**Kick-off: asynchronous servo motor for geared drives**

A warehouse operator runs its own stacker cranes and pays for every repair and every hour an aisle stands still. It needs an asynchronous servo motor that bolts straight to its existing gearboxes. We expect to build 3,000 a year.

**Duty.** 6.9 kW at 3,480 rpm from a drive that gives up to 390 V, with 100 Nm peaks. The rated torque must also be available at standstill for as long as the crane asks. With the power off, the motor must hold at least 20 Nm. The drive needs to know the shaft's position within a turn at switch-on.

**Gearbox.** It has a 180 mm square face, a 160 mm centring bore and four M10 threads on a 215 mm circle. Its plug-in pinion has a 22 mm shank and needs its seat to open 56 mm in front of our mounting face. There is free room round the shaft there, but also oil. At rated torque the pinion pushes sideways on the shaft's end with 1,500 N.

**Supply.** The crane's cables end in two M23 plugs, for power and signals, and one M17 plug for 230 V mains. The drive also has a switched 205 V DC output.

**Place.** Air up to 40 °C, dust and splashes: IP54. The motor may be 180 mm wide, 230 mm high and 570 mm long over everything but the cables. It may weigh 32 kg, and needs a lifting point good for 1,400 N.

**Repair.** Cooling and position sensing must be replaceable in the aisle with the motor still on its gearbox. The shaft's oil sealing must be replaceable without opening the motor.

**Cost and making.** This is a mid-priced product: price counts, but stoppages count more. We are a motor builder with our own winding shop. The volume can carry dies, but not an automatic assembly line, so people will put it together with hand tools and simple presses.

## Design

**What the crane asks of the shaft**

1. **Loads.** Rated torque is 6,900 W / (2π × 58 rev/s) = 18.9 Nm. The pinion's push grows with torque, so at 100 Nm it is 1,500 × 100 / 18.9 = 7.9 kN. That peak sizes the shaft; the 1,500 N sets bearing life.

2. **Cooling that works at standstill.** A fan on the shaft stops with the shaft, just when the crane wants torque. A water jacket would need hoses and a chiller. I choose a bought 130 mm axial fan with its own 230 V motor. On the motor's side it would reach 82.5 + 54 = 136.5 mm from the axis, where 90 is allowed, so it goes behind and blows forward along the fins.

**Where things sit along the shaft**

3. **The front bearing goes into the gearbox's mouth.** A flat shield would put the centre of an 18 mm wide bearing at least 9 mm behind the mounting face, 65 mm from the shaft's end. A dome puts it 6 mm in front of the face, which cuts the lever to 50 mm.

4. **Brake in front, resolver behind.** A brake at the rear would send its torque through the housing and both its joints. In front, its magnet is screwed to the flange shield. The rear is then free for the sensor that must be changed in the aisle. A two-pole resolver gives absolute position within one turn and has no electronics to heat.

5. **Shaft and bearings.** The shaft is C45. The bearings stand 325.5 mm apart, so the front one carries 1,500 × 375.5 / 325.5 = 1.73 kN. For a 6208, with a catalogue rating of about 30 kN, (30 / 1.73)³ million turns is about 25,000 h at rated speed. At peak torque the weakest bending section is the circlip groove, 37.5 mm across with the 22 mm pinion bore inside: 7.9 kN × 40 mm / 4,560 mm³ = 69 MPa before the notch effect, which can triple it; under repeated peaks that nears what C45 endures. The rear 6205 floats against a wave washer, because the aluminium housing grows more than the shaft.

**The part that makes torque**

6. **Core.** Four poles at 120 Hz give a field of 3,600 rpm. The stator is 130 mm outside, 78 mm inside and 140 mm long, with 36 slots and an air gap of 0.35 mm. Rated torque asks a shear of 18.9 Nm / (2 × 0.657 litre of rotor) = 14 kPa at the gap, which is moderate. The peak asks 76 kPa, which is a lot.

7. **Winding.** Each of six groups has three concentric coils of 16 turns, wound with three 0.8 mm wires. At 15.8 A that is 15.8 / 1.51 = 10.5 A/mm², which needs the blower running and stays open until the heat test. Folded class H film, polyimide faced with aramid, lines and closes the slots. It is good for 180 °C. PET film is cheaper, but good for about 130 °C, below the drive's 150 °C trip.

8. **Cage.** It is die-cast into the rotor stack in 99.7% aluminium. A380, the alloy of the other pressure castings, would fill the 28 narrow bars more soundly, but conducts less than half as well. With it the rotor may slip about 9%, which puts 6.9 × 0.09 / 0.91 = 0.7 kW of heat into it. Pure aluminium keeps the slip under 4.5% and the heat under 6.9 × 0.045 / 0.955 = 0.33 kW.

**Getting the heat and the torque out**

9. **Extruded housing.** Fins 2.4 mm thick stand at a pitch of 6.25 mm. A casting drawn along its 301 mm length with 1° of draft would grow 5 mm on each flank, more than the 3.85 mm gap. A 6063 extrusion needs no draft. The stator is shrunk in by 0.10 to 0.25 mm. At 150 °C the bore grows 130 × 23e-6 × 130 K = 0.39 mm, so the stack drops in.

10. **A lock behind the shrink fit.** At 90 °C throughout, aluminium outgrows steel by 130 × 11e-6 × 70 K = 0.10 mm, all of the least shrink. The stator runs hotter than the housing, which helps, but I don't rely on it. An M6 dog-point screw stands in a keyway along the stack. Alone at peak torque, its 4 mm dog sees 100 Nm / 64 mm = 1.56 kN, or 124 MPa in shear, and 1.56 kN × 2.25 mm / 6.28 mm³ = 560 MPa in bending at its root.

11. **Four tie rods.** Screw heads on the mounting face would foul the gearbox joint. M6 rods instead run from the rear shield into blind threads in the front one. They lie outside the sealed tube, in wide gaps between the fins. At 6 Nm each pulls about 6 / (0.2 × 0.006) = 5 kN. A housing at 90 °C adds about 3.6 kN, which makes 430 MPa in the thread; the rods are 42CrMo4 of class 8.8, with a yield point of 640 MPa.

**Oil, dust and leads**

12. **Front shield.** It is gravity die-cast in A356, since it carries the whole motor and faces the oil. A fluoroelastomer lip seal goes in from the gearbox side, behind a slinger. Copper rings seal the six screws through the dome. O-rings seal both shields, the resolver's cover and the connectors.

13. **Brake.** A bought permanent-magnet brake holds 24 Nm and is released by 205 V DC. A shim chosen to measure, beside its spacer, sets the 0.3 mm gap.

14. **Leads.** A moulded PA6-GF30 guard walls the leads off from the turning armature, which has 1.3 mm of air inside the guard's sleeve. Brake and resolver have plugs inside the motor, so either end can come off without cutting a wire.

15. **Blower as one unit.** The die-cast shroud carries fan, duct, guard and M17 connector. No lead runs from it into the motor. The duct's ears are turned 9° off the diagonals, which leaves the shroud's four screws open to a key.

**Making**

- Extruded, then machined: housing, fan duct.
- Gravity die-cast and turned: front shield.
- Pressure die-cast: rear shield, resolver cover, shroud, cage.
- Progressive dies: 280 stator and 280 rotor sheets of 0.5 mm M400-50A.
- Turned: shaft, slinger, bearing retainer, three spacers.
- Headed, with rolled threads: tie rods.
- Laser-cut: guard. Moulded: lead guard. Folded from the reel: slot liners and wedges.
- Bought: bearings, seals, brake, resolver, fan, connectors, lifting eye, screws.

**Assembly**

1. Weld the stator stack, wind, tape, lace and impregnate it.
2. Drop it into the hot housing and fit the lock screw.
3. Fit the lead guard and two connectors while both ends are open.
4. Cast the cage, shrink the core on the shaft, grind and balance it.
5. Add brake, spacer, shims and bearings, then the front shield, seal and slinger.
6. Plug in the brake with the rotor 120 mm out, then close the front.
7. Fit the rear shield and tie rods, then the resolver and its cover.
8. Screw on the finished blower, then the lifting eye and label.

**Check against the brief**

- 6.9 kW at 3,480 rpm, continuous: to be tested. The cage keeps the rotor's heat under 0.33 kW if its bars are cast soundly, and the slots' film outlasts the drive's 150 °C trip. The test must show whether the blower holds the winding below that trip; a heat balance must come first.
- Rated torque at standstill: to be tested, with the same limits.
- 100 Nm peak: not shown yet. Fatigue of the shaft's groove and the screw's dog, the rotor's bending across its 0.35 mm gap and the core's saturation must be worked out before release; the magnetic circuit and the pinion's grip in its seat are to be tested.
- Hold 20 Nm: met cold by the brake's 24 Nm rating. Its magnets weaken with heat, so the order must demand 20 Nm hot.
- Position at switch-on: met by the two-pole resolver.
- Gearbox, pinion seat and plugs: met, with a 160 mm ring, four 11 mm holes on 215 mm, a 22 H7 seat opening 56 mm out, two M23 and one M17.
- Size: met, 518 × 180 × 207 mm with dust caps on, of 570 × 180 × 230 mm.
- Mass: met by estimate, 27 kg of 32 kg; to be weighed.
- Lifting: met; the M8 eye is rated at 1,400 N, and its 7 mm of thread in the housing sees 1,400 N / (π × 8 mm × 7 mm / 2) = 16 MPa.
- IP54 and 40 °C: to be tested. The fan sits outside the sealed space and must be bought to the same class.
- Repair in the aisle: met. Four screws free the blower and four more the resolver's cover; a plug, three clamps and a nut then free the resolver.
- Oil seal: met. With the gearbox off and the slinger pulled, it comes out forward; a pinion wider than the 39.6 mm nose must be drawn first.
- Hand assembly: met; hand tools, simple presses and an oven do the final assembly.
- Price: not costed; parts, dies and labour must be priced before release.

design.py (build123d, millimetres) builds the pieces and their assembly, and ends with product, the parts list, where each made piece names the folder of its shop programs. Its other words: bodies: what moves as one, the first standing still; joins: how the copies of a body hold; joints: a tree, each at 0 in the pose drawn; flexible: thin and springy; cables: drawn only; order: each copy with the way it comes from, and how far; show: about six seconds of the product at work; stands: false if it is held, hung or bolted down; mounted: what a wall, door or bench holds; part_of: the larger machine; in_place: wound, tied or threaded where it sits; yearly: how many are made in a year; spec: the ratings, loads, sizes and flows of such a product; drives: what moves each axis; tools: tool points with their payload; tolerances: datums, sizes and fits that matter, by piece. Part 1 of 3:

FILE: design.py
"""Asynchronous servo motor, frame 165, 6.9 kW at 3480 rpm, with gearbox flange, holding brake, resolver and blower."""
import math
from functools import cache

from build123d import *


# Round pieces are built along their own Z, with Y up. A name in _X is a station along the shaft, from the flange face.
AXIS_HEIGHT = 90

# Front shield
FLANGE, FLANGE_T, FLANGE_CORNER = 180, 11, 2.5
FLANGE_PCD, FLANGE_HOLE = 215, 11  # for the gearbox's four M10
RING_D, RING_BORE, RING_H = 160, 148, 6  # centres in the gearbox
DISH_RIM_X, DRUM_FOOT_X, DRUM_END_X, DOME_X = -1.5, -9.5, -19.5, -30.5
DRUM_D, DOME_TIP_D = 90, 59
DOME_PCD, DOME_BOSS_D, DOME_BOSS_X, DOME_SEAT_X, DOME_COUNTERBORE = 90, 12, -24, -19.5, 9.2
SEALING_RING_T = 1  # under the dome's screws, against the gearbox's oil
RETAINER_ANGLES, BRAKE_ANGLES = (90, 210, 330), (30, 150, 270)
COLLAR_TOP, COLLAR_CORNER = 76, 136  # a cut corner is given as the sum of its two coordinates
COLLAR_POCKET_AT, CORNER_POCKET_AT = 75, 84
SHIELD_BORE, HUB_D, HUB_FACE_X, DISH_WALL, RIB = 119, 93, 4.6, 5.5, 4
EARTH_R, EARTH_ANGLE, EARTH_BOSS_D = 57.5, 0, 9
PIN_ANGLE, PIN_L, PIN_OUT = 180, 16, 6  # one dowel clocks brake, retainer and shield
DRAFT, CORE_DRAFT = 2, 3
GRAVITY_STOCK, DIE_STOCK = 1.2, 0.7  # machining stock on gravity and pressure die castings

# Housing
BODY, BODY_TOP = 165, 73.5
HOUSING_X, HOUSING_L = 24, 301
HOUSING_END_X = HOUSING_X + HOUSING_L
TUBE_D, EXTRUDED_BORE = 140, 128
FIN_PITCH, FIN_T, FIN_COUNT = 6.25, 2.4, 13
TIE_GAP_AT, TIE_GAP = 42.25, 7.1  # the wide gap, in which a tie rod lies
EDGE_GAP_AT, EDGE_GAP, EDGE_GAP_DEPTH = 49.7, 3, 10
BAND, BAND_LIP, CHANNEL_R = 52.5, 3, 14  # half the width of a band of fins, and the corner channel beside it
TOP_BAND, TOP_GROOVES, TOP_GROOVE = 53, (24, 33, 42), 3.8
REGISTER_D, SPIGOT_L, SPIGOT_PLAY, COVER_PLAY = 131, 8, 0.03, 0.07
TIE_R, TIE_L, TIE_SHANK, TIE_THREAD_L = 67, 320, 5.4, 18
TIE_POINTS = [(i * TIE_R, j * TIE_GAP_AT) for i in (1, -1) for j in (1, -1)]
DOWEL_AT, DOWEL_D, DOWEL_L, DOWEL_OUT, DOWEL_SEAT, DOWEL_SLIP = (56, -49), 4, 12, 4, 3.98, 4.2
POWER_X, SIGNAL_X, BLOWER_X, EYE_X = 80, 303.5, 369, 193.5
OUTER_EARTH_X, OUTER_EARTH_Y = 55.5, 18
LABEL_X, LABEL_L, LABEL_W, LABEL_T = 250, 70, 40, 0.2
EYE_SPACER_D, EYE_SPACER_H, EYE_TURN = 21, 5, 10
CORD, GROOVE_W, GROOVE_DEPTH = 2, 3, 1.5  # O-rings on the spigots

# Stator and rotor
CORE_L, SHEET = 140, 0.5
SHEETS = round(CORE_L / SHEET)
CORE_X, CORE_END_X = EYE_X - CORE_L / 2, EYE_X + CORE_L / 2
STATOR_D, STATOR_BORE, AIR_GAP = 130, 78, 0.35
STATOR_SHRINK = 0.1  # the least, to which both bands add; dropped into the housing at 150 C, on thermal compound, it stays tight at full load
SEAT_BAND, STACK_BAND = (-0.04, 0), (0, 0.11)  # the seat is M7; the blank grows as its die wears
LOCK_X, LOCK_L, LOCK_DOG_D, LOCK_DOG_L = 240, 10, 4, 3.25  # a set screw ISO 4028 M6 under the label locks the stator in an overheated housing too
LOCK_SLOT_W, LOCK_SLOT_R = 4.1, 63  # its dog stands in a keyway along the stack
STATOR_SLOTS, SLOT_MOUTH, SLOT_LIP_R, SLOT_FOOT_R, TOOTH = 36, 2.2, 40.3, 51.8, 3.5
STACK_NOTCHES, STACK_NOTCH_D = 6, 3
LINER_T, LINER_CUFF, WEDGE_T, WEDGE_LAP_R = 0.25, 3, 0.25, 44  # a wedge is a U, whose legs lap 3.7 inside the liner
HEAD_GAP, HEAD_STEP, HEAD_L, HEAD_IN_R, HEAD_MID_R, HEAD_OUT_R = 4, 13.5, 28, 39.8, 55, 61  # the end windings' two tiers
BOW_IN_R = 41  # the inner tier's bow and its lacing stay clear of the rotor's way in
TAPE_T, TAPE_LAP = 0.25, 2.5  # each group's ends are taped, from over the liners' cuffs
COIL_SLOTS = (0, 1, 2, 9, 10, 11)  # three concentric coils of 16 turns: 96 turns a phase
ROTOR_D = STATOR_BORE - 2 * AIR_GAP
BARS, BAR_OUT_R, BAR_OUT_W, BAR_IN_R, BAR_IN_W, SKEW = 28, 35.8, 4.2, 27.5, 2.4, 10  # they leave teeth of 3.8 and a yoke of 9.3
SKEW_STEPS = 4
END_RING_D, END_RING_BORE, END_RING_T, PEGS, PEG_D, PEG_H = 76.5, 46, 8, 14, 4, 5
ROTOR_STOCK, SKEW_NOTCH_W, SKEW_NOTCH_DEPTH = 0.2, 3, 1.5

# Shaft
NOSE_X, NOSE_D, NOSE_TIP_D, NOSE_TAPER_L, NOSE_END_X = -56, 39.6, 33, 6, -38
NOSE_GROOVE_D, NOSE_GROOVE_W = 38.5, 1.5
PINION_BORE, NOTCH_D = 22, 3  # H7, takes the gearbox's plug-in pinion
PINION_DEPTH, NOTCH_DEPTH = 45, 8
JOURNAL_D, COLLAR_X, COLLAR_D, COLLAR_L, BARREL_D = 40, 60, 48, 6, 44
TRACK_D, TRACK_LEAD_IN, JOURNAL_X, HUB_SEAT_D = 39.9, 1.2, -20, 42  # the track is 40 h11 to DIN 3760; each seat is a step larger, so that no ring is drawn over the one before
CORE_SEAT_D, CORE_SHRINK, TAIL_D, RESOLVER_SEAT_D, NUT_THREAD, SHAFT_END_X = 34, 0.08, 31, 12.7, 12, 374
CLIP_GROOVE_D, CLIP_GROOVE_W, CLIP_T = 37.5, 1.85, 1.75  # DIN 471 for a shaft of 40
KEY_X, KEY_L, KEY_W, KEY_H, KEY_DEPTH = 42, 25, 12, 8, 5  # DIN 6885 A
SLINGER_X, SLINGER_D, SLINGER_T, SLINGER_NECK_D, SLINGER_L = -36.5, 58, 1.2, 42.5, 5

# Bearings, seal, brake and resolver
FRONT_BEARING_X, FRONT_BEARING_D, FRONT_BEARING_W = -15, 80, 18  # 6208, locating
REAR_BEARING_X, REAR_BEARING_BORE, REAR_BEARING_D, REAR_BEARING_W = 312, 25, 52, 15  # 6205, floating
BEARING_FIT, WAVE_GAP, CLIP_SHIM_T = 0.015, 2.5, 1  # the circlip's shim is chosen from 0.5 to 1.5, to leave no play
SEAL_X, SEAL_D, SEAL_W, SEAL_STOP_BORE, SEAL_STOP_T, CLIP_ROOM_D = -29, 52, 7, 47, 2, 68  # the seal is changed from outside
SEAL_STOP_X = SEAL_X + SEAL_W
RETAINER_X = FRONT_BEARING_X + FRONT_BEARING_W
RETAINER_D, RETAINER_BORE, RETAINER_NOSE, RETAINER_T, BRAKE_PILOT_D, BRAKE_PILOT_L = 100, 69, 2, 6, 76, 2
BRAKE_PILOT_PLAY = 0.2  # so that pilot and dowel go in together
BRAKE_X = RETAINER_X + RETAINER_NOSE + RETAINER_T
BRAKE_D, BRAKE_L, BRAKE_GAP, BRAKE_SPACER_D, BRAKE_SPACER_L = 100, 33, 0.3, 49, 11.5
BRAKE_SHIM_T = 0.5  # chosen from 0.1 to 0.9 by the measured brake and the bearing's play, for a gap within 0.05
BRAKE_HUB_X, BRAKE_HUB_D, BRAKE_BORE = RETAINER_X + BRAKE_SHIM_T + BRAKE_SPACER_L, 55, 56
RESOLVER_X, RESOLVER_L, RESOLVER_D, RESOLVER_FLANGE_D, RESOLVER_FLANGE_T, RESOLVER_ROTOR_D = 334, 26, 45, 52, 3, 26
RESOLVER_SPACER_D, CLAMP_R, CLAMP_ANGLES, CLAMP_T = 30, 30, (30, 150, 270), 2.5
RESOLVER_NECK = (22, 3)  # diameter and length: the spacer bears on the resolver's rotor only

# Lead guard, and the plugs inside the motor
LEAD_GUARD_X, LEAD_GUARD_WEB_X, LEAD_GUARD_WALL, LEAD_GUARD_PLAY = 32.4, 50, 2, 0.5
LEAD_GUARD_SEAT_X = LEAD_GUARD_WEB_X + LEAD_GUARD_WALL
GUARD_LUG_AT, GUARD_LUG_D, GUARD_LUG_L, GUARD_LUG_T = (-61.3, 0), 7.4, 3.5, 2  # it stands in a notch of the housing's shoulder, against turning
GUARD_NOTCH_D, GUARD_NOTCH_DEPTH = 8, 4
SLEEVE_BORE, SLEEVE_X, SLEEVE_END_X = 102.6, 36, 78  # the guard's sleeve stands round the brake's armature and hub
BRAKE_PLUG = dict(r=58.2, width=18, height=7.5, length=15, flange=1.5, mouth=8, grip=9, pitch=5.7)
RESOLVER_PLUG = dict(r=37.3, width=14, height=5.6, length=6, flange=8, mouth=5, grip=6, pitch=4)
SOCKET_SCREW_ANGLE, SOCKET_LUG_T = 120, 1.5

# Rear shield and resolver cover, measured from the housing's end
WEB_T, TIE_PAD_D, TIE_PAD_H, TIE_SPOT_D, REAR_RIB = 4.5, 13, 6, 14, 3
REAR_HUB_D, REAR_HUB_FRONT, REAR_HUB_END = 60, -14, 19
POT_BORE, POT_D, POT_H = 88, 95, 29
CRESCENT_R, CRESCENT_W, CRESCENT_ARC = 37.5, 8, 32
POST_AT, POST_D, POST_H = 59, 10, 33
POST_POINTS = [(i * POST_AT, j * POST_AT) for i in (1, -1) for j in (1, -1)]
LUG = [(52, 35), (74.5, 35), (74.5, 56.5), (58, 73), (50, 73), (44, 48)]  # shuts a corner channel and guides the shroud on
COVER_PCD, COVER_EAR_D, COVER_T, COVER_SPIGOT_L, COVER_H, COVER_BORE, COVER_WALL = 100, 10, 4, 7, 24, 78, 2.5
PRY_W, PRY_DEPTH, PRY_R = 10, 1.5, 44.3  # two notches take the blades that lever the cover off

# Blower
SHROUD_X, SHROUD_L, SHROUD_HALF, SHROUD_TOP, SHROUD_CORNER = 325.5, 63.5, 85, 77.5, 135.5
SHROUD_STEPS = [(0, 0), (20, 0.3), (23, 1), (SHROUD_L, 1.6)]  # how far the outside has drawn in at each station
SHROUD_WALL, SHROUD_BACK_T, INLET_D, FAN_PLATE_D, SPOKE_W, WINDOW_DRAFT = 2.5, 3, 128, 62, 9, 6
PAD_Y, PAD_UNDER_Y, SHROUD_EARTH_AT, SHROUD_BOSS_H = 75.7, 70, (28, 63.5), 6
DUCT_X = SHROUD_X + SHROUD_L
DUCT_L, DUCT_D, DUCT_BORE, DUCT_PILOT_H = 67, 141, 135, 2
EAR_R, EAR_D, EAR_ANGLE, EAR_BLEND = 76.5, 11, 36, 6
PORT_D, PORT_THREAD_L = 4.2, 12  # screw ports in the ears, tapped M5 at both ends
GUARD_T, GUARD_SLOT, GUARD_PITCH, GUARD_RINGS, GUARD_FIRST_R, GUARD_SPOKE = 3, 6, 9, 5, 28, 8
FAN_D, FAN_HUB_D, FAN_L, FAN_PCD, FAN_LEAD_R, FAN_LEAD_HOLE = 130, 58, 54, 46, 20, 8

# Angled connectors: M23 x 1 for power and signals, M17 x 1 for the blower
FOOT, FOOT_HOLES, FOOT_SEAT, FOOT_BORE = 27, 19.8, 4, 15
LEAD_HOLE, LEAD_BUSH_L = 14, 9.5  # under each connector
LEAD_SEAL_SEAT, LEAD_SEAL_DEPTH, LEAD_SEAL_T = 16.5, 1.6, 2
FOOT_POINTS = [(i * FOOT_HOLES / 2, j * FOOT_HOLES / 2) for i in (1, -1) for j in (1, -1)]
M23 = dict(foot=8, neck=21.5, elbow_at=16, column=25, barrel=25.6, height=29.5, shoulder=23, thread=23, reach=41, bore=18)
M17 = dict(foot=11, neck=20.5, elbow_at=15, column=22, barrel=22.4, height=26.5, shoulder=19, thread=17, reach=37, bore=13)
INSERT_AT, INSERT_L = 14, 14
CAP_D, CAP_L, SMALL_CAP_D, SMALL_CAP_L, TAB_L = 28.5, 21, 20, 23, 17
CAP_RIM_SIDES, CAP_RIM_T, CAP_RIBS, CAP_RIB_L = 10, 2, 40, 6

CLEAR = {3: 3.4, 4: 4.5, 5: 5.5, 6: 6.6}  # ISO 273 medium
HEADS = {3: (5.5, 2.5), 4: (7, 3), 5: (8.5, 4), 6: (10, 5)}  # ISO 4762: head and socket
ON_BASE = (Align.CENTER, Align.CENTER, Align.MIN)


def tan(angle):
    return math.tan(math.radians(angle))


def polar(r, angle):
    return r * math.cos(math.radians(angle)), r * math.sin(math.radians(angle))


DOME_POINTS = [polar(DOME_PCD / 2, a) for a in RETAINER_ANGLES + BRAKE_ANGLES]
FLANGE_POINTS = [polar(FLANGE_PCD / 2, 45 + 90 * k) for k in range(4)]
COVER_POINTS = [polar(COVER_PCD / 2, 45 + 90 * k) for k in range(4)]
EAR_POINTS = [polar(EAR_R, EAR_ANGLE + 90 * k) for k in range(4)]
FAN_POINTS = [polar(FAN_PCD / 2, 45 + 90 * k) for k in range(4)]
CLAMP_POINTS = [polar(CLAMP_R, a) for a in CLAMP_ANGLES]
PEG_POINTS = [polar((END_RING_D + END_RING_BORE) / 4, 360 / PEGS * k) for k in range(PEGS)]
EARTH_AT = polar(EARTH_R, EARTH_ANGLE)
PIN_AT = polar(DOME_PCD / 2, PIN_ANGLE)
SOCKET_SCREW_AT = polar(CRESCENT_R, SOCKET_SCREW_ANGLE)


def outline(points, plane=Plane.XY):
    """A closed sketch through points; a third number rounds that corner."""
    if sum(a[0] * b[1] - b[0] * a[1] for a, b in zip(points, [*points[1:], points[0]])) < 0:
        points = points[::-1]
    with BuildSketch() as sketch:
        with BuildLine():
            Polyline([p[:2] for p in points], close=True)
        make_face()
        for p in points:
            if len(p) > 2:
                fillet(sketch.vertices().sort_by_distance((p[0], p[1], 0))[0], p[2])
    return plane * sketch.sketch.face()


def half_section(points):
    """The sketch of a round piece: radius and height."""
    return outline(points, Plane.XZ)


def octagon(half, top, corner, z, inset=0.0, radius=2.0):
    half, top, corner = half - inset, top - inset, corner - inset * math.sqrt(2)
    side = [(corner - half, -half), (half, half - corner), (half, corner - half), (corner - top, top)]
    return outline([(x, y, radius) for x, y in side + [(-x, y) for x, y in side[::-1]]], Plane.XY.offset(z))


def boss(d, foot, tip, draft=DRAFT):
    """The half section of a drafted boss or core pin that is d across at its tip."""
    return half_section([(0, foot), (d / 2 + abs(tip - foot) * tan(draft), foot), (d / 2, tip), (0, tip)])


def around(points, section):
    """Copies of a turned shape at points."""
    shape = Solid.revolve(section, 360, Axis.Z)
    return [shape.moved(Location((x, y, 0))) for x, y in points]


def blind(d, depth, core=None, core_depth=0, angle=140):
    """The half section of a hole that goes down from 0 and ends in the drill's point; core is the tap drill."""
    core, core_depth = core or d, core_depth or depth
    step = [(d / 2, -depth), (core / 2, -depth)] if core != d else []
    return half_section([(0, 0), (d / 2, 0), *step, (core / 2, -core_depth), (0, -core_depth - core / 2 / tan(angle / 2))])


def holes(plane, points, section):
    """Blind holes at points of a plane whose normal looks out of the metal."""
    return [shape.moved(Location(plane)) for shape in around(points, section)]


def facing_front(z):
    """The plane at z for holes drilled from the front: X is kept and Y is turned over."""
    return Plane((0, 0, z), x_dir=(1, 0, 0), z_dir=(0, 0, -1))


def flipped(points):
    return [(x, -y) for x, y in points]


def spigot_contour(d, face, way, length=SPIGOT_L, play=SPIGOT_PLAY):
    """From the tip to the shoulder: lead-in, O-ring groove and pilot of a spigot that enters a bore d."""
    r, tip, groove = (d - play) / 2, face + way * length, face + way * (length - 2.5)
    root, other = d / 2 - GROOVE_DEPTH, groove - way * GROOVE_W
    return [(r - 0.6, tip), (r, tip - way), (r, groove), (root, groove), (root, other), (r, other), (r, face)]


def groove_middle(face, way, length=SPIGOT_L):
    return face + way * (length - 2.5 - GROOVE_W / 2)


# Tapped holes: thread, thread depth, tap drill, drill depth
TIE_HOLE, EARTH_HOLE, FOOT_HOLE, OUTER_EARTH_HOLE = (6, 15, 5, 17.5), (4, 9, 3.3, 11), (3, 5.5, 2.5, 6.8), (5, 6, 4.2, 8)
POST_HOLE, COVER_HOLE, CLAMP_HOLE, SOCKET_HOLE = (5, 11, 4.2, 13), (4, 9.5, 3.3, 11.5), (3, 7, 2.5, 8.5), (3, 6, 2.5, 7.5)

# ---------------------------------------------------------------- front shield
FRONT_BORES = [(FRONT_BEARING_D / 2 + 0.7, HUB_FACE_X), (FRONT_BEARING_D / 2, HUB_FACE_X - 0.7), (FRONT_BEARING_D / 2, FRONT_BEARING_X),
               (CLIP_ROOM_D / 2, FRONT_BEARING_X), (CLIP_ROOM_D / 2, SEAL_STOP_X + SEAL_STOP_T), (SEAL_STOP_BORE / 2, SEAL_STOP_X + SEAL_STOP_T),
               (SEAL_STOP_BORE / 2, SEAL_STOP_X - 1)]
SEAL_SEAT = [(SEAL_D / 2 + 1, DOME_X - 0.5), (SEAL_D / 2, DOME_X + 1), (SEAL_D / 2, SEAL_STOP_X), (SEAL_STOP_BORE / 2 - 0.5, SEAL_STOP_X)]
HUB_FACE_R = (DOME_PCD + DOME_BOSS_D) / 2 + 0.7
FRONT_SPIGOT = spigot_contour(REGISTER_D, HOUSING_X, 1)
PIN_X = RETAINER_X + RETAINER_NOSE - PIN_OUT
PIN_DEPTH = HUB_FACE_X - PIN_X + 1
RING_CONTOUR = [(RING_D / 2 - 0.7, -RING_H), (RING_D / 2, 0.7 - RING_H), (RING_D / 2, 0)]


@cache
def front_shield_casting():
    s, end, step = GRAVITY_STOCK, HOUSING_X + SPIGOT_L + GRAVITY_STOCK, SEAL_STOP_X + SEAL_STOP_T + GRAVITY_STOCK
    cored = [(SEAL_STOP_BORE / 2 - s - 0.5, DOME_X), (SEAL_STOP_BORE / 2 - s, step),
             (CLIP_ROOM_D / 2 - s - 0.3, step), (CLIP_ROOM_D / 2 - s, FRONT_BEARING_X + s), (FRONT_BEARING_D / 2 - s - 0.8, FRONT_BEARING_X + s),
             (FRONT_BEARING_D / 2 - s, HUB_FACE_X + s)]
    with BuildPart() as part:
        with BuildSketch(Plane.XY.offset(-s)):
            RectangleRounded(FLANGE, FLANGE, FLANGE_CORNER)
        extrude(amount=FLANGE_T + s, taper=1)
        loft([octagon(BODY / 2, COLLAR_TOP, COLLAR_CORNER, FLANGE_T, -0.4), octagon(BODY / 2, COLLAR_TOP, COLLAR_CORNER, HOUSING_X + s)], ruled=True)
        with BuildSketch(Plane.XY.offset(HOUSING_X + s)):  # pockets that keep the collar's walls even
            with PolarLocations(COLLAR_POCKET_AT, 3, 180, 270):
                SlotOverall(56, 7, rotation=90)
            with PolarLocations(CORNER_POCKET_AT, 4, 45):
                SlotOverall(18, 11, rotation=90)
        extrude(amount=FLANGE_T - HOUSING_X - s, taper=CORE_DRAFT, mode=Mode.SUBTRACT)
        # centring ring, dish and dome in front, spigot behind
        revolve(half_section([(0, DOME_X), (DOME_TIP_D / 2, DOME_X, 2), (DRUM_D / 2, DRUM_END_X, 3), (DRUM_D / 2 + 0.6, DRUM_FOOT_X, 2),
                              (RING_BORE / 2 - 0.3, DISH_RIM_X, 1), (RING_BORE / 2, -RING_H - s), (RING_D / 2 + s, -RING_H - s), (RING_D / 2 + s + 0.3, -s),
                              (RING_D / 2, 1), (REGISTER_D / 2 + s + 0.3, 1), (REGISTER_D / 2 + s + 0.3, HOUSING_X + s), (REGISTER_D / 2 + s, end), (0, end)]), Axis.Z)
        # the room behind the dish, round the bearing hub
        revolve(half_section([(SHIELD_BORE / 2 + 0.5, end), (SHIELD_BORE / 2 - 1, 0, 3), (HUB_D / 2 + 0.5, DRUM_FOOT_X + DISH_WALL + 0.5, 3),
                              (HUB_D / 2, HUB_FACE_X + s), (0, HUB_FACE_X + s), (0, end)]), Axis.Z, mode=Mode.SUBTRACT)
        r = DOME_BOSS_D / 2
        add(around(DOME_POINTS, half_section([(0, DOME_BOSS_X), (r, DOME_BOSS_X, 0.8), (r + 0.5, DRUM_FOOT_X, 3), (r + 2.5, DRUM_FOOT_X + 2.5), (r + 0.5, DRUM_FOOT_X + 3),
                                              (r + 0.1, HUB_FACE_X + s), (0, HUB_FACE_X + s)])))
        add(around([PIN_AT], boss(DOME_BOSS_D - 2, DRUM_FOOT_X + DISH_WALL, HUB_FACE_X + s)))
        revolve(half_section([(0, DOME_X), *cored, (0, HUB_FACE_X + s)]), Axis.Z, mode=Mode.SUBTRACT)
        with BuildSketch(Plane.XY.offset(DRUM_FOOT_X + DISH_WALL)):  # ribs
            with PolarLocations((DOME_PCD + SHIELD_BORE) / 4 + 2, 6, BRAKE_ANGLES[0]):
                Rectangle(14, RIB + 0.6)
        extrude(amount=HUB_FACE_X - 1 - DRUM_FOOT_X - DISH_WALL, taper=DRAFT)
        add(around([EARTH_AT], boss(EARTH_BOSS_D, DISH_RIM_X - 2, end)))  # earth boss
    return part.part


def make_front_shield():
    far, end = FLANGE, HOUSING_X + SPIGOT_L
    with BuildPart() as part:
        add(front_shield_casting())
        revolve(half_section([(RING_BORE / 2 - 1, -RING_H), *RING_CONTOUR, (far, 0), (far, -10), (RING_BORE / 2 - 1, -10)]), Axis.Z, mode=Mode.SUBTRACT)
        revolve(half_section([(0, end), *FRONT_SPIGOT, (far, HOUSING_X), (far, end + 5), (0, end + 5)]), Axis.Z, mode=Mode.SUBTRACT)
        revolve(half_section([(0, HUB_FACE_X + 3), (HUB_FACE_R, HUB_FACE_X + 3), (HUB_FACE_R, HUB_FACE_X), *FRONT_BORES, (0, FRONT_BORES[-1][1])]),
                Axis.Z, mode=Mode.SUBTRACT)
        revolve(half_section([(0, SEAL_SEAT[0][1]), *SEAL_SEAT, (0, SEAL_STOP_X)]), Axis.Z, mode=Mode.SUBTRACT)
        with Locations(*FLANGE_POINTS):
            Hole(FLANGE_HOLE / 2, FLANGE_T)
        with Locations(facing_front(DOME_BOSS_X)), Locations(*flipped(DOME_POINTS)):
            CounterBoreHole(CLEAR[5] / 2, DOME_COUNTERBORE / 2, DOME_SEAT_X - DOME_BOSS_X, HUB_FACE_X - DOME_BOSS_X + 1)
        add(holes(Plane.XY.offset(HOUSING_X), TIE_POINTS, blind(*TIE_HOLE)), mode=Mode.SUBTRACT)
        add(holes(Plane.XY.offset(HOUSING_X), [DOWEL_AT], blind(DOWEL_SLIP, DOWEL_OUT + 1)), mode=Mode.SUBTRACT)
        add(holes(Plane.XY.offset(HUB_FACE_X), [PIN_AT], blind(DOWEL_SLIP, PIN_DEPTH)), mode=Mode.SUBTRACT)
        add(holes(Plane.XY.offset(end), [EARTH_AT], blind(*EARTH_HOLE)), mode=Mode.SUBTRACT)
    return part.part


# ---------------------------------------------------------------- housing
def top_points(station, points=((0, 0),)):
    """Places on the housing's top, across and along it."""
    return [(x, station - HOUSING_X + z) for x, z in points]


HOUSING_FOOT_POINTS = top_points(POWER_X, FOOT_POINTS) + top_points(SIGNAL_X, FOOT_POINTS)
HOUSING_LEAD_POINTS = top_points(POWER_X) + top_points(SIGNAL_X)
OUTER_EARTH_POINTS = top_points(OUTER_EARTH_X, [(OUTER_EARTH_Y, 0)])
STATOR_STOP, FRONT_REGISTER_L, REAR_REGISTER_L = CORE_X - HOUSING_X, LEAD_GUARD_SEAT_X - HOUSING_X, SPIGOT_L + 1


@cache
def housing_section():
    half, lip = BODY / 2, BAND + BAND_LIP
    gaps = [((k + 0.5 - (FIN_COUNT - 1) / 2) * FIN_PITCH, FIN_PITCH - FIN_T) for k in range(FIN_COUNT - 1)] + [(TIE_GAP_AT, TIE_GAP), (-TIE_GAP_AT, TIE_GAP)]
    side = [(BAND, -half), (lip, 1.5 * BAND_LIP - half, 3), (lip, -lip, CHANNEL_R), (half - 1.5 * BAND_LIP, -lip, 3), (half, -BAND),
            (half, BAND), (half - 1.5 * BAND_LIP, lip, 3), (TOP_BAND, lip, CHANNEL_R - 1), (TOP_BAND, BODY_TOP, 4)]

    def gap(turns, at, width, root=None):
        root = root or math.sqrt((TUBE_D / 2 + width / 2) ** 2 - at ** 2)
        return [Rot(0, 0, turn) * Pos((root + BODY) / 2, at) for turn in turns], BODY - root, width

    bands = (0, 270)
    cuts = [gap(bands, *g) for g in gaps] + [gap(bands, way * EDGE_GAP_AT, EDGE_GAP, half - EDGE_GAP_DEPTH) for way in (1, -1)]
    cuts += [gap([90], -at, TOP_GROOVE) for at in TOP_GROOVES]
    with BuildSketch() as sketch:
        add(outline(side + [(-p[0], *p[1:]) for p in side[::-1]]))
        for places, length, width in cuts:
            with Locations(*places):
                SlotCenterToCenter(length, width, mode=Mode.SUBTRACT)
        split(bisect_by=Plane.YZ)
        fillet([v for v in sketch.vertices() if v.X > 0.01 and (max(v.X, -v.Y) > half - 0.01 or (v.Y > BODY_TOP - 0.01 and v.X < TOP_GROOVES[-1] + TOP_GROOVE))], 0.7)
        mirror(about=Plane.YZ)
        Circle(EXTRUDED_BORE / 2, mode=Mode.SUBTRACT)
    return sketch.sketch


def register_contour(face, way, length):
    """From the end face inward: lead-in for the O-ring, register and shoulder."""
    r = REGISTER_D / 2
    return [(r + 0.6, face), (r, face + way * 1.2), (r, face + way * length), (EXTRUDED_BORE / 2 - 0.3, face + way * length)]


def make_housing():
    top = Plane((0, BODY_TOP, 0), x_dir=(1, 0, 0), z_dir=(0, 1, 0))
    with BuildPart() as part:
        extrude(housing_section(), HOUSING_L, dir=(0, 0, 1))
        with Locations((0, 0, STATOR_STOP)):  # the stator's seat
            Cylinder(STATOR_D / 2, HOUSING_L, align=ON_BASE, mode=Mode.SUBTRACT)
        for face, way, length in ((0, 1, FRONT_REGISTER_L), (HOUSING_L, -1, REAR_REGISTER_L)):
            contour = register_contour(face, way, length)
            revolve(half_section([(0, face), *contour, (0, contour[-1][1])]), Axis.Z, mode=Mode.SUBTRACT)
        with Locations((*GUARD_LUG_AT, FRONT_REGISTER_L)):
            Cylinder(GUARD_NOTCH_D / 2, GUARD_NOTCH_DEPTH, align=ON_BASE, mode=Mode.SUBTRACT)
        dowel = blind(DOWEL_SEAT, DOWEL_L - DOWEL_OUT + 1.5)
        add(holes(Plane.XY.offset(HOUSING_L), [DOWEL_AT], dowel) + holes(facing_front(0), flipped([DOWEL_AT]), dowel), mode=Mode.SUBTRACT)
        with Locations(top):
            with Locations(*flipped(HOUSING_LEAD_POINTS)):
                Hole(LEAD_HOLE / 2, 15)
            with Locations(*flipped(top_points(EYE_X))):
                Hole(8 / 2, 15)
            with Locations(*flipped(top_points(LOCK_X))):
                Hole(6 / 2, 15)
        add(holes(top, flipped(HOUSING_FOOT_POINTS), blind(*FOOT_HOLE)), mode=Mode.SUBTRACT)
        add(holes(top, flipped(OUTER_EARTH_POINTS), blind(*OUTER_EARTH_HOLE)), mode=Mode.SUBTRACT)
    return part.part


TIE_HEAD_D, TIE_KEY = HEADS[6]
TIE_HEAD_H, TIE_SOCKET, TIE_PILOT_D, TIE_PILOT_DEPTH = 6, 3.3, 5.1, 3.6


def make_tie_rod():  # a through bolt M6 with the head of ISO 4762
    r, head, top = TIE_SHANK / 2, TIE_HEAD_D / 2, TIE_L + TIE_HEAD_H
    with BuildPart() as part:
        revolve(half_section([(0, 0), (3, 0), (3, TIE_THREAD_L), (r, TIE_THREAD_L), (r, TIE_L), (head, TIE_L), (head, top), (0, top)]), Axis.Z)
        add(holes(Plane.XY.offset(top), [(0, 0)], blind(TIE_PILOT_D, TIE_PILOT_DEPTH, angle=118)), mode=Mode.SUBTRACT)
        with BuildSketch(Plane.XY.offset(top)):
            RegularPolygon(TIE_KEY / 2, 6, major_radius=False)
        extrude(amount=-TIE_SOCKET, mode=Mode.SUBTRACT)
    return part.part


LEAD_GUARD_PARTING = LEAD_GUARD_SEAT_X - 0.5


def make_lead_guard():  # walls the leads off from all that turns and carries the brake's socket; the front spigot shuts it in
    rim, bore, wall, web, seat = (REGISTER_D - LEAD_GUARD_PLAY) / 2, SLEEVE_BORE / 2, LEAD_GUARD_WALL, LEAD_GUARD_WEB_X, LEAD_GUARD_SEAT_X
    with BuildPart() as part:
        revolve(half_section([(rim - 0.25, LEAD_GUARD_X), (rim, web - 1), (rim, LEAD_GUARD_PARTING), (rim - 0.1, seat), (bore + wall + 0.1, seat, 0.5),
                              (bore + wall - 0.15, SLEEVE_END_X, 0.5), (bore + 0.3, SLEEVE_END_X, 0.5), (bore, LEAD_GUARD_PARTING), (bore + 0.2, SLEEVE_X, 0.5),
                              (bore + wall - 0.15, SLEEVE_X, 0.5), (bore + wall, web, 0.5), (rim - wall - 0.1, web, 0.5), (rim - wall + 0.15, LEAD_GUARD_X)]), Axis.Z)
        with BuildSketch(Plane.XY.offset(web)):
            with Locations((0, BRAKE_PLUG["r"])):
                RectangleRounded(BRAKE_PLUG["width"], BRAKE_PLUG["height"], 1)
        extrude(amount=wall, mode=Mode.SUBTRACT)
        with BuildSketch(Plane.XY.offset(seat)), Locations(GUARD_LUG_AT):
            Circle(GUARD_LUG_D / 2)
            with Locations((GUARD_LUG_T - GUARD_LUG_D / 2, 0)):
                Rectangle(GUARD_LUG_D, GUARD_LUG_D, align=(Align.MIN, Align.CENTER), mode=Mode.SUBTRACT)
        extrude(amount=GUARD_LUG_L, taper=1)
    return part.part


def make_label():
    with BuildPart() as part:
        with BuildSketch():
            RectangleRounded(LABEL_L, LABEL_W, 2)
        extrude(amount=LABEL_T)
    return part.part


def ring_section(bore, d, length, edge=0.4):
    a, b = bore / 2, d / 2
    return half_section([(a + edge, 0), (b - edge, 0), (b, edge), (b, length - edge), (b - edge, length), (a + edge, length), (a, length - edge), (a, edge)])


EYE_SEAL = (8, 12.5, EYE_SPACER_H + 1)  # inside the spacer
EYE_SPACER = (14, EYE_SPACER_D, EYE_SPACER_H)
BRAKE_SPACER = (JOURNAL_D + 0.1, BRAKE_SPACER_D, BRAKE_SPACER_L)
RESOLVER_SPACER = (RESOLVER_SEAT_D + 0.1, RESOLVER_SPACER_D, RESOLVER_X - REAR_BEARING_X - REAR_BEARING_W)


def make_eye_spacer():
    with BuildPart() as part:
        revolve(ring_section(*EYE_SPACER), Axis.Z)
    return part.part


# ---------------------------------------------------------------- stator
SLOT_FLARE = 180 / STATOR_SLOTS  # each flank leans by half a slot pitch, so that the teeth are parallel


def slot_half_width(r, inset=0.0):
    return r * tan(SLOT_FLARE) - (TOOTH / 2 + inset) / math.cos(math.radians(SLOT_FLARE))


def slot_foot_radius(inset=0.0):
    return slot_half_width(SLOT_FOOT_R, inset) * math.cos(math.radians(SLOT_FLARE))


def slot_shape(inset=0.0, lip=SLOT_LIP_R):
    """A slot along X with a round foot, made smaller all round by inset."""
    dx, dy = polar(slot_foot_radius(inset), 90 + SLOT_FLARE)
    with BuildSketch() as sketch:
        with BuildLine():
            Polyline((SLOT_FOOT_R + dx, dy), (lip, slot_half_width(lip, inset)), (lip, -slot_half_width(lip, inset)), (SLOT_FOOT_R + dx, -dy))
            ThreePointArc((SLOT_FOOT_R + dx, -dy), (SLOT_FOOT_R + slot_foot_radius(inset), 0), (SLOT_FOOT_R + dx, dy))
        make_face()
    return sketch.sketch


def lock_slot():
    return Pos(0, STATOR_D / 2) * RectangleRounded(LOCK_SLOT_W, STATOR_D - 2 * LOCK_SLOT_R, 0.3, mode=Mode.PRIVATE)


def make_stator_sheet():
    keyway = lock_slot()
    with BuildPart() as part:
        with BuildSketch():
            Circle((STATOR_D + STATOR_SHRINK) / 2)
            Circle(STATOR_BORE / 2, mode=Mode.SUBTRACT)
            with PolarLocations(0, STATOR_SLOTS):
                add(slot_shape(), mode=Mode.SUBTRACT)
            with PolarLocations(STATOR_BORE / 2, STATOR_SLOTS):
                Rectangle(4, SLOT_MOUTH, mode=Mode.SUBTRACT)
            with PolarLocations(STATOR_D / 2, STACK_NOTCHES):  # for the stacking jig and the seams that join the stack
                Circle(STACK_NOTCH_D / 2, mode=Mode.SUBTRACT)
            add(keyway, mode=Mode.SUBTRACT)
        extrude(amount=SHEET)
    return part.part


def make_slot_liner():
    with BuildPart() as part:
        with BuildSketch():
            add(slot_shape())
            add(slot_shape(LINER_T, SLOT_LIP_R - 1), mode=Mode.SUBTRACT)
        extrude(amount=CORE_L + 2 * LINER_CUFF)
    return part.part


WEDGE_ARCH_AT = 41.5  # the centre of the wedge's arch, which bears on the lips of both teeth


def wedge_arch_radius(inset):
    return slot_half_width(WEDGE_ARCH_AT, inset) * math.cos(math.radians(SLOT_FLARE))


def arch_shape(inset, end):
    """The slot's mouth end as an arch that runs into its flanks, out to the radius end."""
    dx, dy = polar(wedge_arch_radius(inset), 90 + SLOT_FLARE)
    with BuildSketch() as sketch:
        with BuildLine():
            Polyline((WEDGE_ARCH_AT + dx, -dy), (end, -slot_half_width(end, inset)), (end, slot_half_width(end, inset)), (WEDGE_ARCH_AT + dx, dy))
            ThreePointArc((WEDGE_ARCH_AT + dx, dy), (WEDGE_ARCH_AT - wedge_arch_radius(inset), 0), (WEDGE_ARCH_AT + dx, -dy))
        make_face()
    return sketch.sketch


def make_slot_wedge():
    with BuildPart() as part:
        with BuildSketch():
            add(arch_shape(LINER_T, WEDGE_LAP_R))
            add(arch_shape(LINER_T + WEDGE_T, WEDGE_LAP_R + 1), mode=Mode.SUBTRACT)
        extrude(amount=CORE_L + 2 * LINER_CUFF)
    return part.part


@cache
def coil_side():
    """The room inside liner and wedge, 54 mm2: 48 wires of 0.8 fill it to 44% with copper."""
    with BuildSketch() as sketch:
        add(slot_shape(LINER_T, WEDGE_LAP_R))
        add(arch_shape(LINER_T + WEDGE_T, WEDGE_LAP_R + 1))
    return sketch.sketch


SLOT_PITCH = 360 / STATOR_SLOTS
GROUP_SPAN, LEG_SPAN, HEAD_OVER = COIL_SLOTS[-1] * SLOT_PITCH, COIL_SLOTS[2] * SLOT_PITCH, 3.2  # degrees; a bundle is wider than its slots' middles


def head_bend(r0, r1, z0, z1, radius, start, span, grow):
    """A stretch of an end winding, made larger all round by grow; radius rounds its lower and its upper corners."""
    over = HEAD_OVER + math.degrees(grow / HEAD_IN_R)
    corners = [(r0 - grow, z0 - grow, radius[0]), (r1 + grow, z0 - grow, radius[0]), (r1 + grow, z1 + grow, radius[1]), (r0 - grow, z1 + grow, radius[1])]
    section = half_section([(r, z, edge + grow) if edge else (r, z) for r, z, edge in corners])
    return Solid.revolve(Rot(0, 0, start - over) * section, span + 2 * over, Axis.Z)


def coil_head(outer, grow=0.0, foot=LINER_CUFF):
    """One end of a group, over the core's face: two legs and the bow between them. The outer tier bends out at once, and the inner crosses its legs."""
    inside, outside, under = HEAD_MID_R - TAPE_T, HEAD_MID_R + TAPE_T, HEAD_STEP - TAPE_T
    with BuildPart() as part:
        if outer:
            add(head_bend(outside, HEAD_OUT_R, HEAD_GAP, HEAD_L, (2.5, 2.5), 0, GROUP_SPAN, grow))
        else:
            add(head_bend(BOW_IN_R, inside, HEAD_STEP + TAPE_T, HEAD_L, (3, 4), 0, GROUP_SPAN, grow))
        for start in (0, GROUP_SPAN - LEG_SPAN):
            add(head_bend(HEAD_IN_R, inside, foot + grow, HEAD_GAP + 3 if outer else HEAD_STEP + 5, (0, 0), start, LEG_SPAN, grow))
            if outer:
                add(head_bend(HEAD_IN_R, HEAD_OUT_R - 2.5, HEAD_GAP, under, (0, 2.5), start, LEG_SPAN, grow))
    return part.part


OTHER_END = Rot(0, 0, GROUP_SPAN) * Rot(180, 0, 0)  # turns a head over, on to the same slots


def coil_group(outer):
    """Three concentric coils."""
    with BuildPart() as part:
        with BuildSketch(Plane.XY.offset(-HEAD_GAP)):
            with Locations(*[Rot(0, 0, k * SLOT_PITCH) for k in COIL_SLOTS]):
                add(coil_side())
        extrude(amount=CORE_L + 2 * HEAD_GAP)
        add([place * coil_head(outer) for place in (OTHER_END, Pos(0, 0, CORE_L))])
    return part.part


def make_outer_coils():
    return coil_group(True)


def make_inner_coils():
    return coil_group(False)


def head_tape(outer):
    """The phase insulation: a closed wrap round one end of a group."""
    with BuildPart() as part:
        add(coil_head(outer, TAPE_T, LINER_CUFF - TAPE_LAP))
        add(coil_head(outer, foot=0), mode=Mode.SUBTRACT)
    return part.part


def make_lacing():
    def loop(t):
        return half_section([(HEAD_MID_R - t - 2, HEAD_GAP - t, 2.5 + t), (HEAD_OUT_R + t, HEAD_GAP - t, 2.5 + t), (HEAD_OUT_R + t, HEAD_L + t, 2.5 + t),
                             (BOW_IN_R - t, HEAD_L + t, 4 + t), (BOW_IN_R - t, HEAD_STEP - 0.6 * t, 3 + t)])

    with BuildPart() as part:
        revolve(Rot(0, 0, -1) * (loop(TAPE_T + 0.5) - loop(TAPE_T)), Axis.Z, 2)
    return part.part


def make_temperature_sensor():
    with BuildPart() as part:
        Box(3, 16, 2, align=ON_BASE)
        fillet(part.edges().filter_by(Axis.Y), 0.6)
    return part.part


# ---------------------------------------------------------------- rotor
def bar_shape():
    """A cage bar along X: round at both ends, the wide one outward."""
    lean = math.degrees(math.asin((BAR_OUT_W - BAR_IN_W) / 2 / (BAR_OUT_R - BAR_IN_R)))
    (ax, ay), (bx, by) = polar(BAR_IN_W / 2, 90 + lean), polar(BAR_OUT_W / 2, 90 + lean)
    with BuildSketch() as sketch:
        with BuildLine():
            Line((BAR_IN_R + ax, -ay), (BAR_OUT_R + bx, -by))
            ThreePointArc((BAR_OUT_R + bx, -by), (BAR_OUT_R + BAR_OUT_W / 2, 0), (BAR_OUT_R + bx, by))
            Line((BAR_OUT_R + bx, by), (BAR_IN_R + ax, ay))
            ThreePointArc((BAR_IN_R + ax, ay), (BAR_IN_R - BAR_IN_W / 2, 0), (BAR_IN_R + ax, -ay))
        make_face()
    return sketch.sketch


def make_rotor_sheet():
    with BuildPart() as part:
        with BuildSketch():
            Circle(ROTOR_D / 2)
            Circle(CORE_SEAT_D / 2, mode=Mode.SUBTRACT)
            with PolarLocations(0, BARS):
                add(bar_shape(), mode=Mode.SUBTRACT)
            with Locations((CORE_SEAT_D / 2, 0)):  # rides on the stacking mandrel's helical key, which sets the skew
                RectangleRounded(2 * SKEW_NOTCH_DEPTH, SKEW_NOTCH_W, 0.5, mode=Mode.SUBTRACT)
        extrude(amount=SHEET)
    return part.part


def end_ring(face, way):  # with pegs for balancing washers
    lean, end = END_RING_T * tan(CORE_DRAFT), face + way * END_RING_T
    with BuildPart() as part:
        revolve(half_section([(END_RING_BORE / 2, face), (END_RING_D / 2, face), (END_RING_D / 2 - lean, end, 1.5), (END_RING_BORE / 2 + lean, end, 1.5)]), Axis.Z)
        add(around(PEG_POINTS, boss(PEG_D, end, end + way * PEG_H, CORE_DRAFT)))
    return part.part


def skewed_bar():
    """It turns by the skew from one end of the core to the other."""
    section = bar_shape().face()
    with BuildPart() as part:
        loft([Pos(0, 0, CORE_L * k / SKEW_STEPS) * Rot(0, 0, SKEW * k / SKEW_STEPS) * section for k in range(SKEW_STEPS + 1)], ruled=True)
    return part.part


def make_rotor_cage():
    bar = skewed_bar()
    with BuildPart() as part:
        with PolarLocations(0, BARS):
            add(bar)
        add([end_ring(0, -1), end_ring(CORE_L, 1)])
    return part.part


REAR_SEAT_END_X = REAR_BEARING_X + REAR_BEARING_W - 0.5
NUT_X = RESOLVER_X + RESOLVER_L
JOURNAL_R, CORE_SEAT_R, REAR_SEAT_R = (JOURNAL_D + BEARING_FIT) / 2, (CORE_SEAT_D + CORE_SHRINK) / 2, (REAR_BEARING_BORE + BEARING_FIT) / 2
TRACK_R, HUB_SEAT_R, TRACK_X, HUB_SEAT_X = TRACK_D / 2, (HUB_SEAT_D + BEARING_FIT) / 2, NOSE_END_X + NOSE_GROOVE_W + TRACK_LEAD_IN, BRAKE_HUB_X + 0.5
CLIP_X = FRONT_BEARING_X - CLIP_SHIM_T - CLIP_T
SHAFT_FRONT = [(NOSE_TIP_D / 2, NOSE_X), (NOSE_D / 2, NOSE_X + NOSE_TAPER_L), (NOSE_D / 2, NOSE_END_X), (TRACK_R, NOSE_END_X + NOSE_GROOVE_W), (TRACK_R, JOURNAL_X - 1),
               (JOURNAL_R, JOURNAL_X), (JOURNAL_R, HUB_SEAT_X), (HUB_SEAT_R, HUB_SEAT_X + 2), (HUB_SEAT_R, COLLAR_X),
               (COLLAR_D / 2 - 0.5, COLLAR_X), (COLLAR_D / 2, COLLAR_X + 0.5)]
TRACK_RAMP = [(NOSE_GROOVE_D / 2, TRACK_X - TRACK_LEAD_IN), (TRACK_R, TRACK_X)]  # leads the seal's lip out of the groove
SHAFT_REAR = [(NUT_THREAD / 2 - 0.8, SHAFT_END_X), (NUT_THREAD / 2, SHAFT_END_X - 0.8), (NUT_THREAD / 2, NUT_X - 1), (RESOLVER_SEAT_D / 2 - 0.015, NUT_X - 1.6),
              (RESOLVER_SEAT_D / 2 - 0.015, REAR_SEAT_END_X), (REAR_SEAT_R - 0.5, REAR_SEAT_END_X), (REAR_SEAT_R, REAR_SEAT_END_X - 1), (REAR_SEAT_R, REAR_BEARING_X),
              (TAIL_D / 2 - 0.5, REAR_BEARING_X), (TAIL_D / 2, REAR_BEARING_X - 0.5), (TAIL_D / 2, CORE_END_X + 8), (CORE_SEAT_R, CORE_END_X + 1), (CORE_SEAT_R, CORE_X),
              (BARREL_D / 2 - 0.5, CORE_X), (BARREL_D / 2, CORE_X - 0.5), (BARREL_D / 2, COLLAR_X + COLLAR_L + 2), (COLLAR_D / 2, COLLAR_X + COLLAR_L)]
SHAFT_GROOVES = [(NOSE_GROOVE_D, NOSE_END_X, NOSE_GROOVE_W), (CLIP_GROOVE_D, CLIP_X, CLIP_GROOVE_W), (NUT_THREAD - 1.5, NUT_X - 1, 2)]


def make_shaft():
    with BuildPart() as part:
        revolve(half_section([(0, NOSE_X), *SHAFT_FRONT, *SHAFT_REAR[::-1], (0, SHAFT_END_X)]), Axis.Z)
        for d, start, width in SHAFT_GROOVES:
            revolve(half_section([(d / 2, start), (COLLAR_D, start), (COLLAR_D, start + width), (d / 2, start + width)]), Axis.Z, mode=Mode.SUBTRACT)
        revolve(half_section([*TRACK_RAMP, (COLLAR_D, TRACK_X), (COLLAR_D, TRACK_X - TRACK_LEAD_IN)]), Axis.Z, mode=Mode.SUBTRACT)
        r, floor = PINION_BORE / 2, NOSE_X + PINION_DEPTH
        revolve(half_section([(0, NOSE_X), (r + 0.5, NOSE_X), (r, NOSE_X + 0.5), (r, floor), (r - 1, floor), (r - 1, floor + 2), (0, floor + 2 + (r - 1) / tan(70))]),
                Axis.Z, mode=Mode.SUBTRACT)
        with Locations((r, 0, NOSE_X)):  # the notch in the bore's mouth
            Cylinder(NOTCH_D / 2, NOTCH_DEPTH, align=ON_BASE, mode=Mode.SUBTRACT)
        with BuildSketch(Plane((0, HUB_SEAT_D / 2 - KEY_DEPTH, KEY_X), x_dir=(0, 0, 1), z_dir=(0, 1, 0))):
            SlotOverall(KEY_L, KEY_W)
        extrude(amount=KEY_H, mode=Mode.SUBTRACT)
    return part.part


SLINGER_BORE = TRACK_D - 0.05


def make_slinger():
    r, neck, back = SLINGER_BORE / 2, SLINGER_NECK_D / 2, SLINGER_L - SLINGER_T
    with BuildPart() as part:
        revolve(half_section([(r, 0), (neck - 0.3, 0), (neck, 0.3), (neck, back, 0.8), (SLINGER_D / 2 - 0.3, back), (SLINGER_D / 2, back + 0.3),
                              (SLINGER_D / 2, SLINGER_L), (r + 0.4, SLINGER_L), (r, SLINGER_L - 0.4)]), Axis.Z)
    return part.part


def make_brake_spacer():  # with its shim it sets the brake's gap
    with BuildPart() as part:
        revolve(ring_section(*BRAKE_SPACER), Axis.Z)
    return part.part

def make_resolver_spacer():
    with BuildPart() as part:
        revolve(ring_section(*RESOLVER_SPACER), Axis.Z)
        neck, length = RESOLVER_NECK[0] / 2, RESOLVER_SPACER[2]
        step, r = length - RESOLVER_NECK[1], RESOLVER_SPACER_D / 2
        revolve(half_section([(neck - 0.4, length), (neck, length - 0.4), (neck, step), (r - 0.4, step), (r, step - 0.4), (r, length)]), Axis.Z, mode=Mode.SUBTRACT)
    return part.part


RETAINER_BACK, RETAINER_L = RETAINER_NOSE + RETAINER_T, RETAINER_NOSE + RETAINER_T + BRAKE_PILOT_L
RETAINER_FRONT_SIDE = [(FRONT_BEARING_D / 2 - 0.55, 0), (FRONT_BEARING_D / 2 - 0.05, 0.5), (FRONT_BEARING_D / 2 - 0.05, RETAINER_NOSE),
                       (RETAINER_D / 2 - 0.4, RETAINER_NOSE), (RETAINER_D / 2, RETAINER_NOSE + 0.4)]
RETAINER_PILOT_R = (BRAKE_PILOT_D - BRAKE_PILOT_PLAY) / 2
RETAINER_BACK_SIDE = [(RETAINER_PILOT_R - 0.5, RETAINER_L), (RETAINER_PILOT_R, RETAINER_L - 0.5), (RETAINER_PILOT_R, RETAINER_BACK),
                      (RETAINER_D / 2 - 0.4, RETAINER_BACK), (RETAINER_D / 2, RETAINER_BACK - 0.4)]


def make_retainer():
    with BuildPart() as part:
        revolve(half_section([(RETAINER_BORE / 2, 0), *RETAINER_FRONT_SIDE, *RETAINER_BACK_SIDE[::-1], (RETAINER_BORE / 2, RETAINER_L)]), Axis.Z)
        with Locations(*DOME_POINTS[:3]):
            Hole(5 / 2)
        with Locations(*DOME_POINTS[3:]):
            Hole(CLEAR[5] / 2)
        with Locations(PIN_AT):
            Hole(DOWEL_SEAT / 2)
    return part.part


# ---------------------------------------------------------------- rear shield and cover
WAVE_SEAT = REAR_BEARING_X + REAR_BEARING_W + WAVE_GAP - HOUSING_END_X
REAR_SPIGOT = spigot_contour(REGISTER_D, 0, -1)
REAR_BORES = [(REAR_BEARING_D / 2 + 0.7, REAR_HUB_FRONT), (REAR_BEARING_D / 2 + 0.01, REAR_HUB_FRONT + 0.7), (REAR_BEARING_D / 2 + 0.01, WAVE_SEAT),
              (RESOLVER_D / 2 + 0.015, WAVE_SEAT), (RESOLVER_D / 2 + 0.015, REAR_HUB_END + 1)]
POT_CONTOUR = [(POT_BORE / 2 + 0.6, POT_H), (POT_BORE / 2, POT_H - 1.2), (POT_BORE / 2, POT_H - COVER_SPIGOT_L - 1), (POT_BORE / 2 - 1.5, POT_H - COVER_SPIGOT_L - 2.5)]


def crescent(z):
    with BuildSketch(Plane.XY.offset(z)) as sketch:
        SlotArc(CenterArc((0, 0), CRESCENT_R, 90 - CRESCENT_ARC / 2, CRESCENT_ARC, mode=Mode.PRIVATE), CRESCENT_W)
    return sketch.sketch


def post_cores():
    return around(POST_POINTS, boss(4.5, -DIE_STOCK, POST_H / 2, 2)) + around(COVER_POINTS, boss(4.5, -DIE_STOCK, POT_H / 2, 2))


@cache
def rear_shield_casting():
    s, hub, pot = DIE_STOCK, REAR_HUB_D / 2, POT_BORE / 2 - DIE_STOCK
    with BuildPart() as part:
        for i in (1, -1):
            for j in (1, -1):
                extrude(outline([(i * x, j * y, 3) for x, y in LUG], Plane.XY.offset(-s)), WEB_T + s, taper=DRAFT)
        # web, spigot, bearing hub and resolver pot
        revolve(half_section([(REAR_BEARING_D / 2 - s, REAR_HUB_FRONT - s), (hub, REAR_HUB_FRONT - s), (hub + 0.7, 0.5, 1.5), (SHIELD_BORE / 2 + 1, 0.5, 1.5),
                              (SHIELD_BORE / 2 + 1.4, -SPIGOT_L - s), (REGISTER_D / 2 + s, -SPIGOT_L - s), (REGISTER_D / 2 + s + 0.3, -s), (TUBE_D / 2, -s),
                              (TUBE_D / 2 - 0.2, WEB_T), (POT_D / 2 + 0.6, WEB_T, 1.5), (POT_D / 2, POT_H + s), (pot, POT_H + s), (pot - 0.9, WEB_T, 1),
                              (hub - 2, WEB_T, 1.5), (hub - 2.6, REAR_HUB_END + s), (RESOLVER_D / 2 - s, REAR_HUB_END + s), (RESOLVER_D / 2 - s - 0.6, WAVE_SEAT - s),
                              (REAR_BEARING_D / 2 - s - 0.7, WAVE_SEAT - s)]), Axis.Z)
        with BuildSketch(Plane.XY.offset(1)):
            with PolarLocations((REAR_HUB_D + SHIELD_BORE) / 4 + 0.5, 6):
                Rectangle((SHIELD_BORE - REAR_HUB_D) / 2 + 5, REAR_RIB + 0.6)
        extrude(amount=-SPIGOT_L, taper=DRAFT)
        with BuildSketch(Plane.XY.offset(WEB_T - 1)):
            with PolarLocations((COVER_PCD / 2 + POST_AT * math.sqrt(2)) / 2, 4, 45):
                Rectangle(POST_AT * math.sqrt(2) - COVER_PCD / 2, REAR_RIB + 0.8)
        extrude(amount=POT_H - 2 * WEB_T, taper=DRAFT)
        add(around(POST_POINTS, boss(POST_D, WEB_T - 1, POST_H + s, 1.5)))
        add(around(TIE_POINTS, boss(TIE_PAD_D, WEB_T - 1, TIE_PAD_H + s)))
        add(around(COVER_POINTS, boss(COVER_EAR_D, WEB_T - 1, POT_H + s, 1.5)))
        add(around(CLAMP_POINTS, boss(8, WEB_T - 1, REAR_HUB_END + s)))
        add(around([SOCKET_SCREW_AT], boss(6.5, 1, -SPIGOT_L + 2)))
        add(post_cores() + around(POST_POINTS, boss(3, POST_H + s, POST_H - POST_HOLE[1], 1.5)), mode=Mode.SUBTRACT)
        add(around(COVER_POINTS, boss(2.5, POT_H + s, POT_H - 7, 1.5)), mode=Mode.SUBTRACT)
        extrude(crescent(WEB_T + 2), -WEB_T - 4, taper=CORE_DRAFT, mode=Mode.SUBTRACT)  # the resolver's socket stands in it
    return part.part


def make_rear_shield():
    far = BODY
    with BuildPart() as part:
        add(rear_shield_casting())
        revolve(half_section([(SHIELD_BORE / 2, -SPIGOT_L), *REAR_SPIGOT, (far, 0), (far, -10), (SHIELD_BORE / 2, -10)]), Axis.Z, mode=Mode.SUBTRACT)
        revolve(half_section([(0, REAR_HUB_FRONT - 2), (REAR_HUB_D / 2 + 1, REAR_HUB_FRONT - 2), (REAR_HUB_D / 2 + 1, REAR_HUB_FRONT), *REAR_BORES, (0, REAR_HUB_END + 1)]),
                Axis.Z, mode=Mode.SUBTRACT)
        revolve(half_section([(0, POST_H), (far, POST_H), (far, POST_H + 2), (0, POST_H + 2)]), Axis.Z, mode=Mode.SUBTRACT)
        revolve(half_section([(0, POT_H + 2), (COVER_PCD / 2 + 7, POT_H + 2), (COVER_PCD / 2 + 7, POT_H), *POT_CONTOUR, (CRESCENT_R, POT_CONTOUR[-1][1]),
                              (CRESCENT_R, REAR_HUB_END), (0, REAR_HUB_END)]), Axis.Z, mode=Mode.SUBTRACT)
        with Locations(Plane.XY.offset(TIE_PAD_H + 1)), Locations(*TIE_POINTS):
            CounterBoreHole(CLEAR[6] / 2, TIE_SPOT_D / 2, 1, TIE_PAD_H + 2)
        with Locations(DOWEL_AT):
            Hole(DOWEL_SLIP / 2, WEB_T + 1)
        add(holes(Plane.XY.offset(POST_H), POST_POINTS, blind(*POST_HOLE)), mode=Mode.SUBTRACT)
        add(holes(Plane.XY.offset(POT_H), COVER_POINTS, blind(*COVER_HOLE)), mode=Mode.SUBTRACT)
        add(holes(Plane.XY.offset(REAR_HUB_END), CLAMP_POINTS, blind(*CLAMP_HOLE)), mode=Mode.SUBTRACT)
        add(holes(Plane.XY.offset(WEB_T), [SOCKET_SCREW_AT], blind(*SOCKET_HOLE)), mode=Mode.SUBTRACT)
    return part.part


COVER_SPIGOT = spigot_contour(POT_BORE, 0, -1, COVER_SPIGOT_L, COVER_PLAY)


@cache
def cover_casting():
    s, r = DIE_STOCK, COVER_BORE / 2
    with BuildPart() as part:
        revolve(half_section([(0, COVER_H), (r + COVER_WALL - 1, COVER_H, 5), (r + COVER_WALL, COVER_T, 1.5), (POT_D / 2 - 0.2, COVER_T), (POT_D / 2, -s),
                              (POT_BORE / 2 + s + 0.3, -s), (POT_BORE / 2 + s, -COVER_SPIGOT_L - s), (r + 0.5, -COVER_SPIGOT_L - s),
                              (r - 1, COVER_H - COVER_WALL, 2.5), (0, COVER_H - COVER_WALL)]), Axis.Z)
        with BuildSketch(Plane.XY.offset(-s)):
            with PolarLocations(COVER_PCD / 2 - 2, 4, 45):
                SlotCenterToCenter(4, COVER_EAR_D)
        extrude(amount=COVER_T + s, taper=DRAFT)
    return part.part
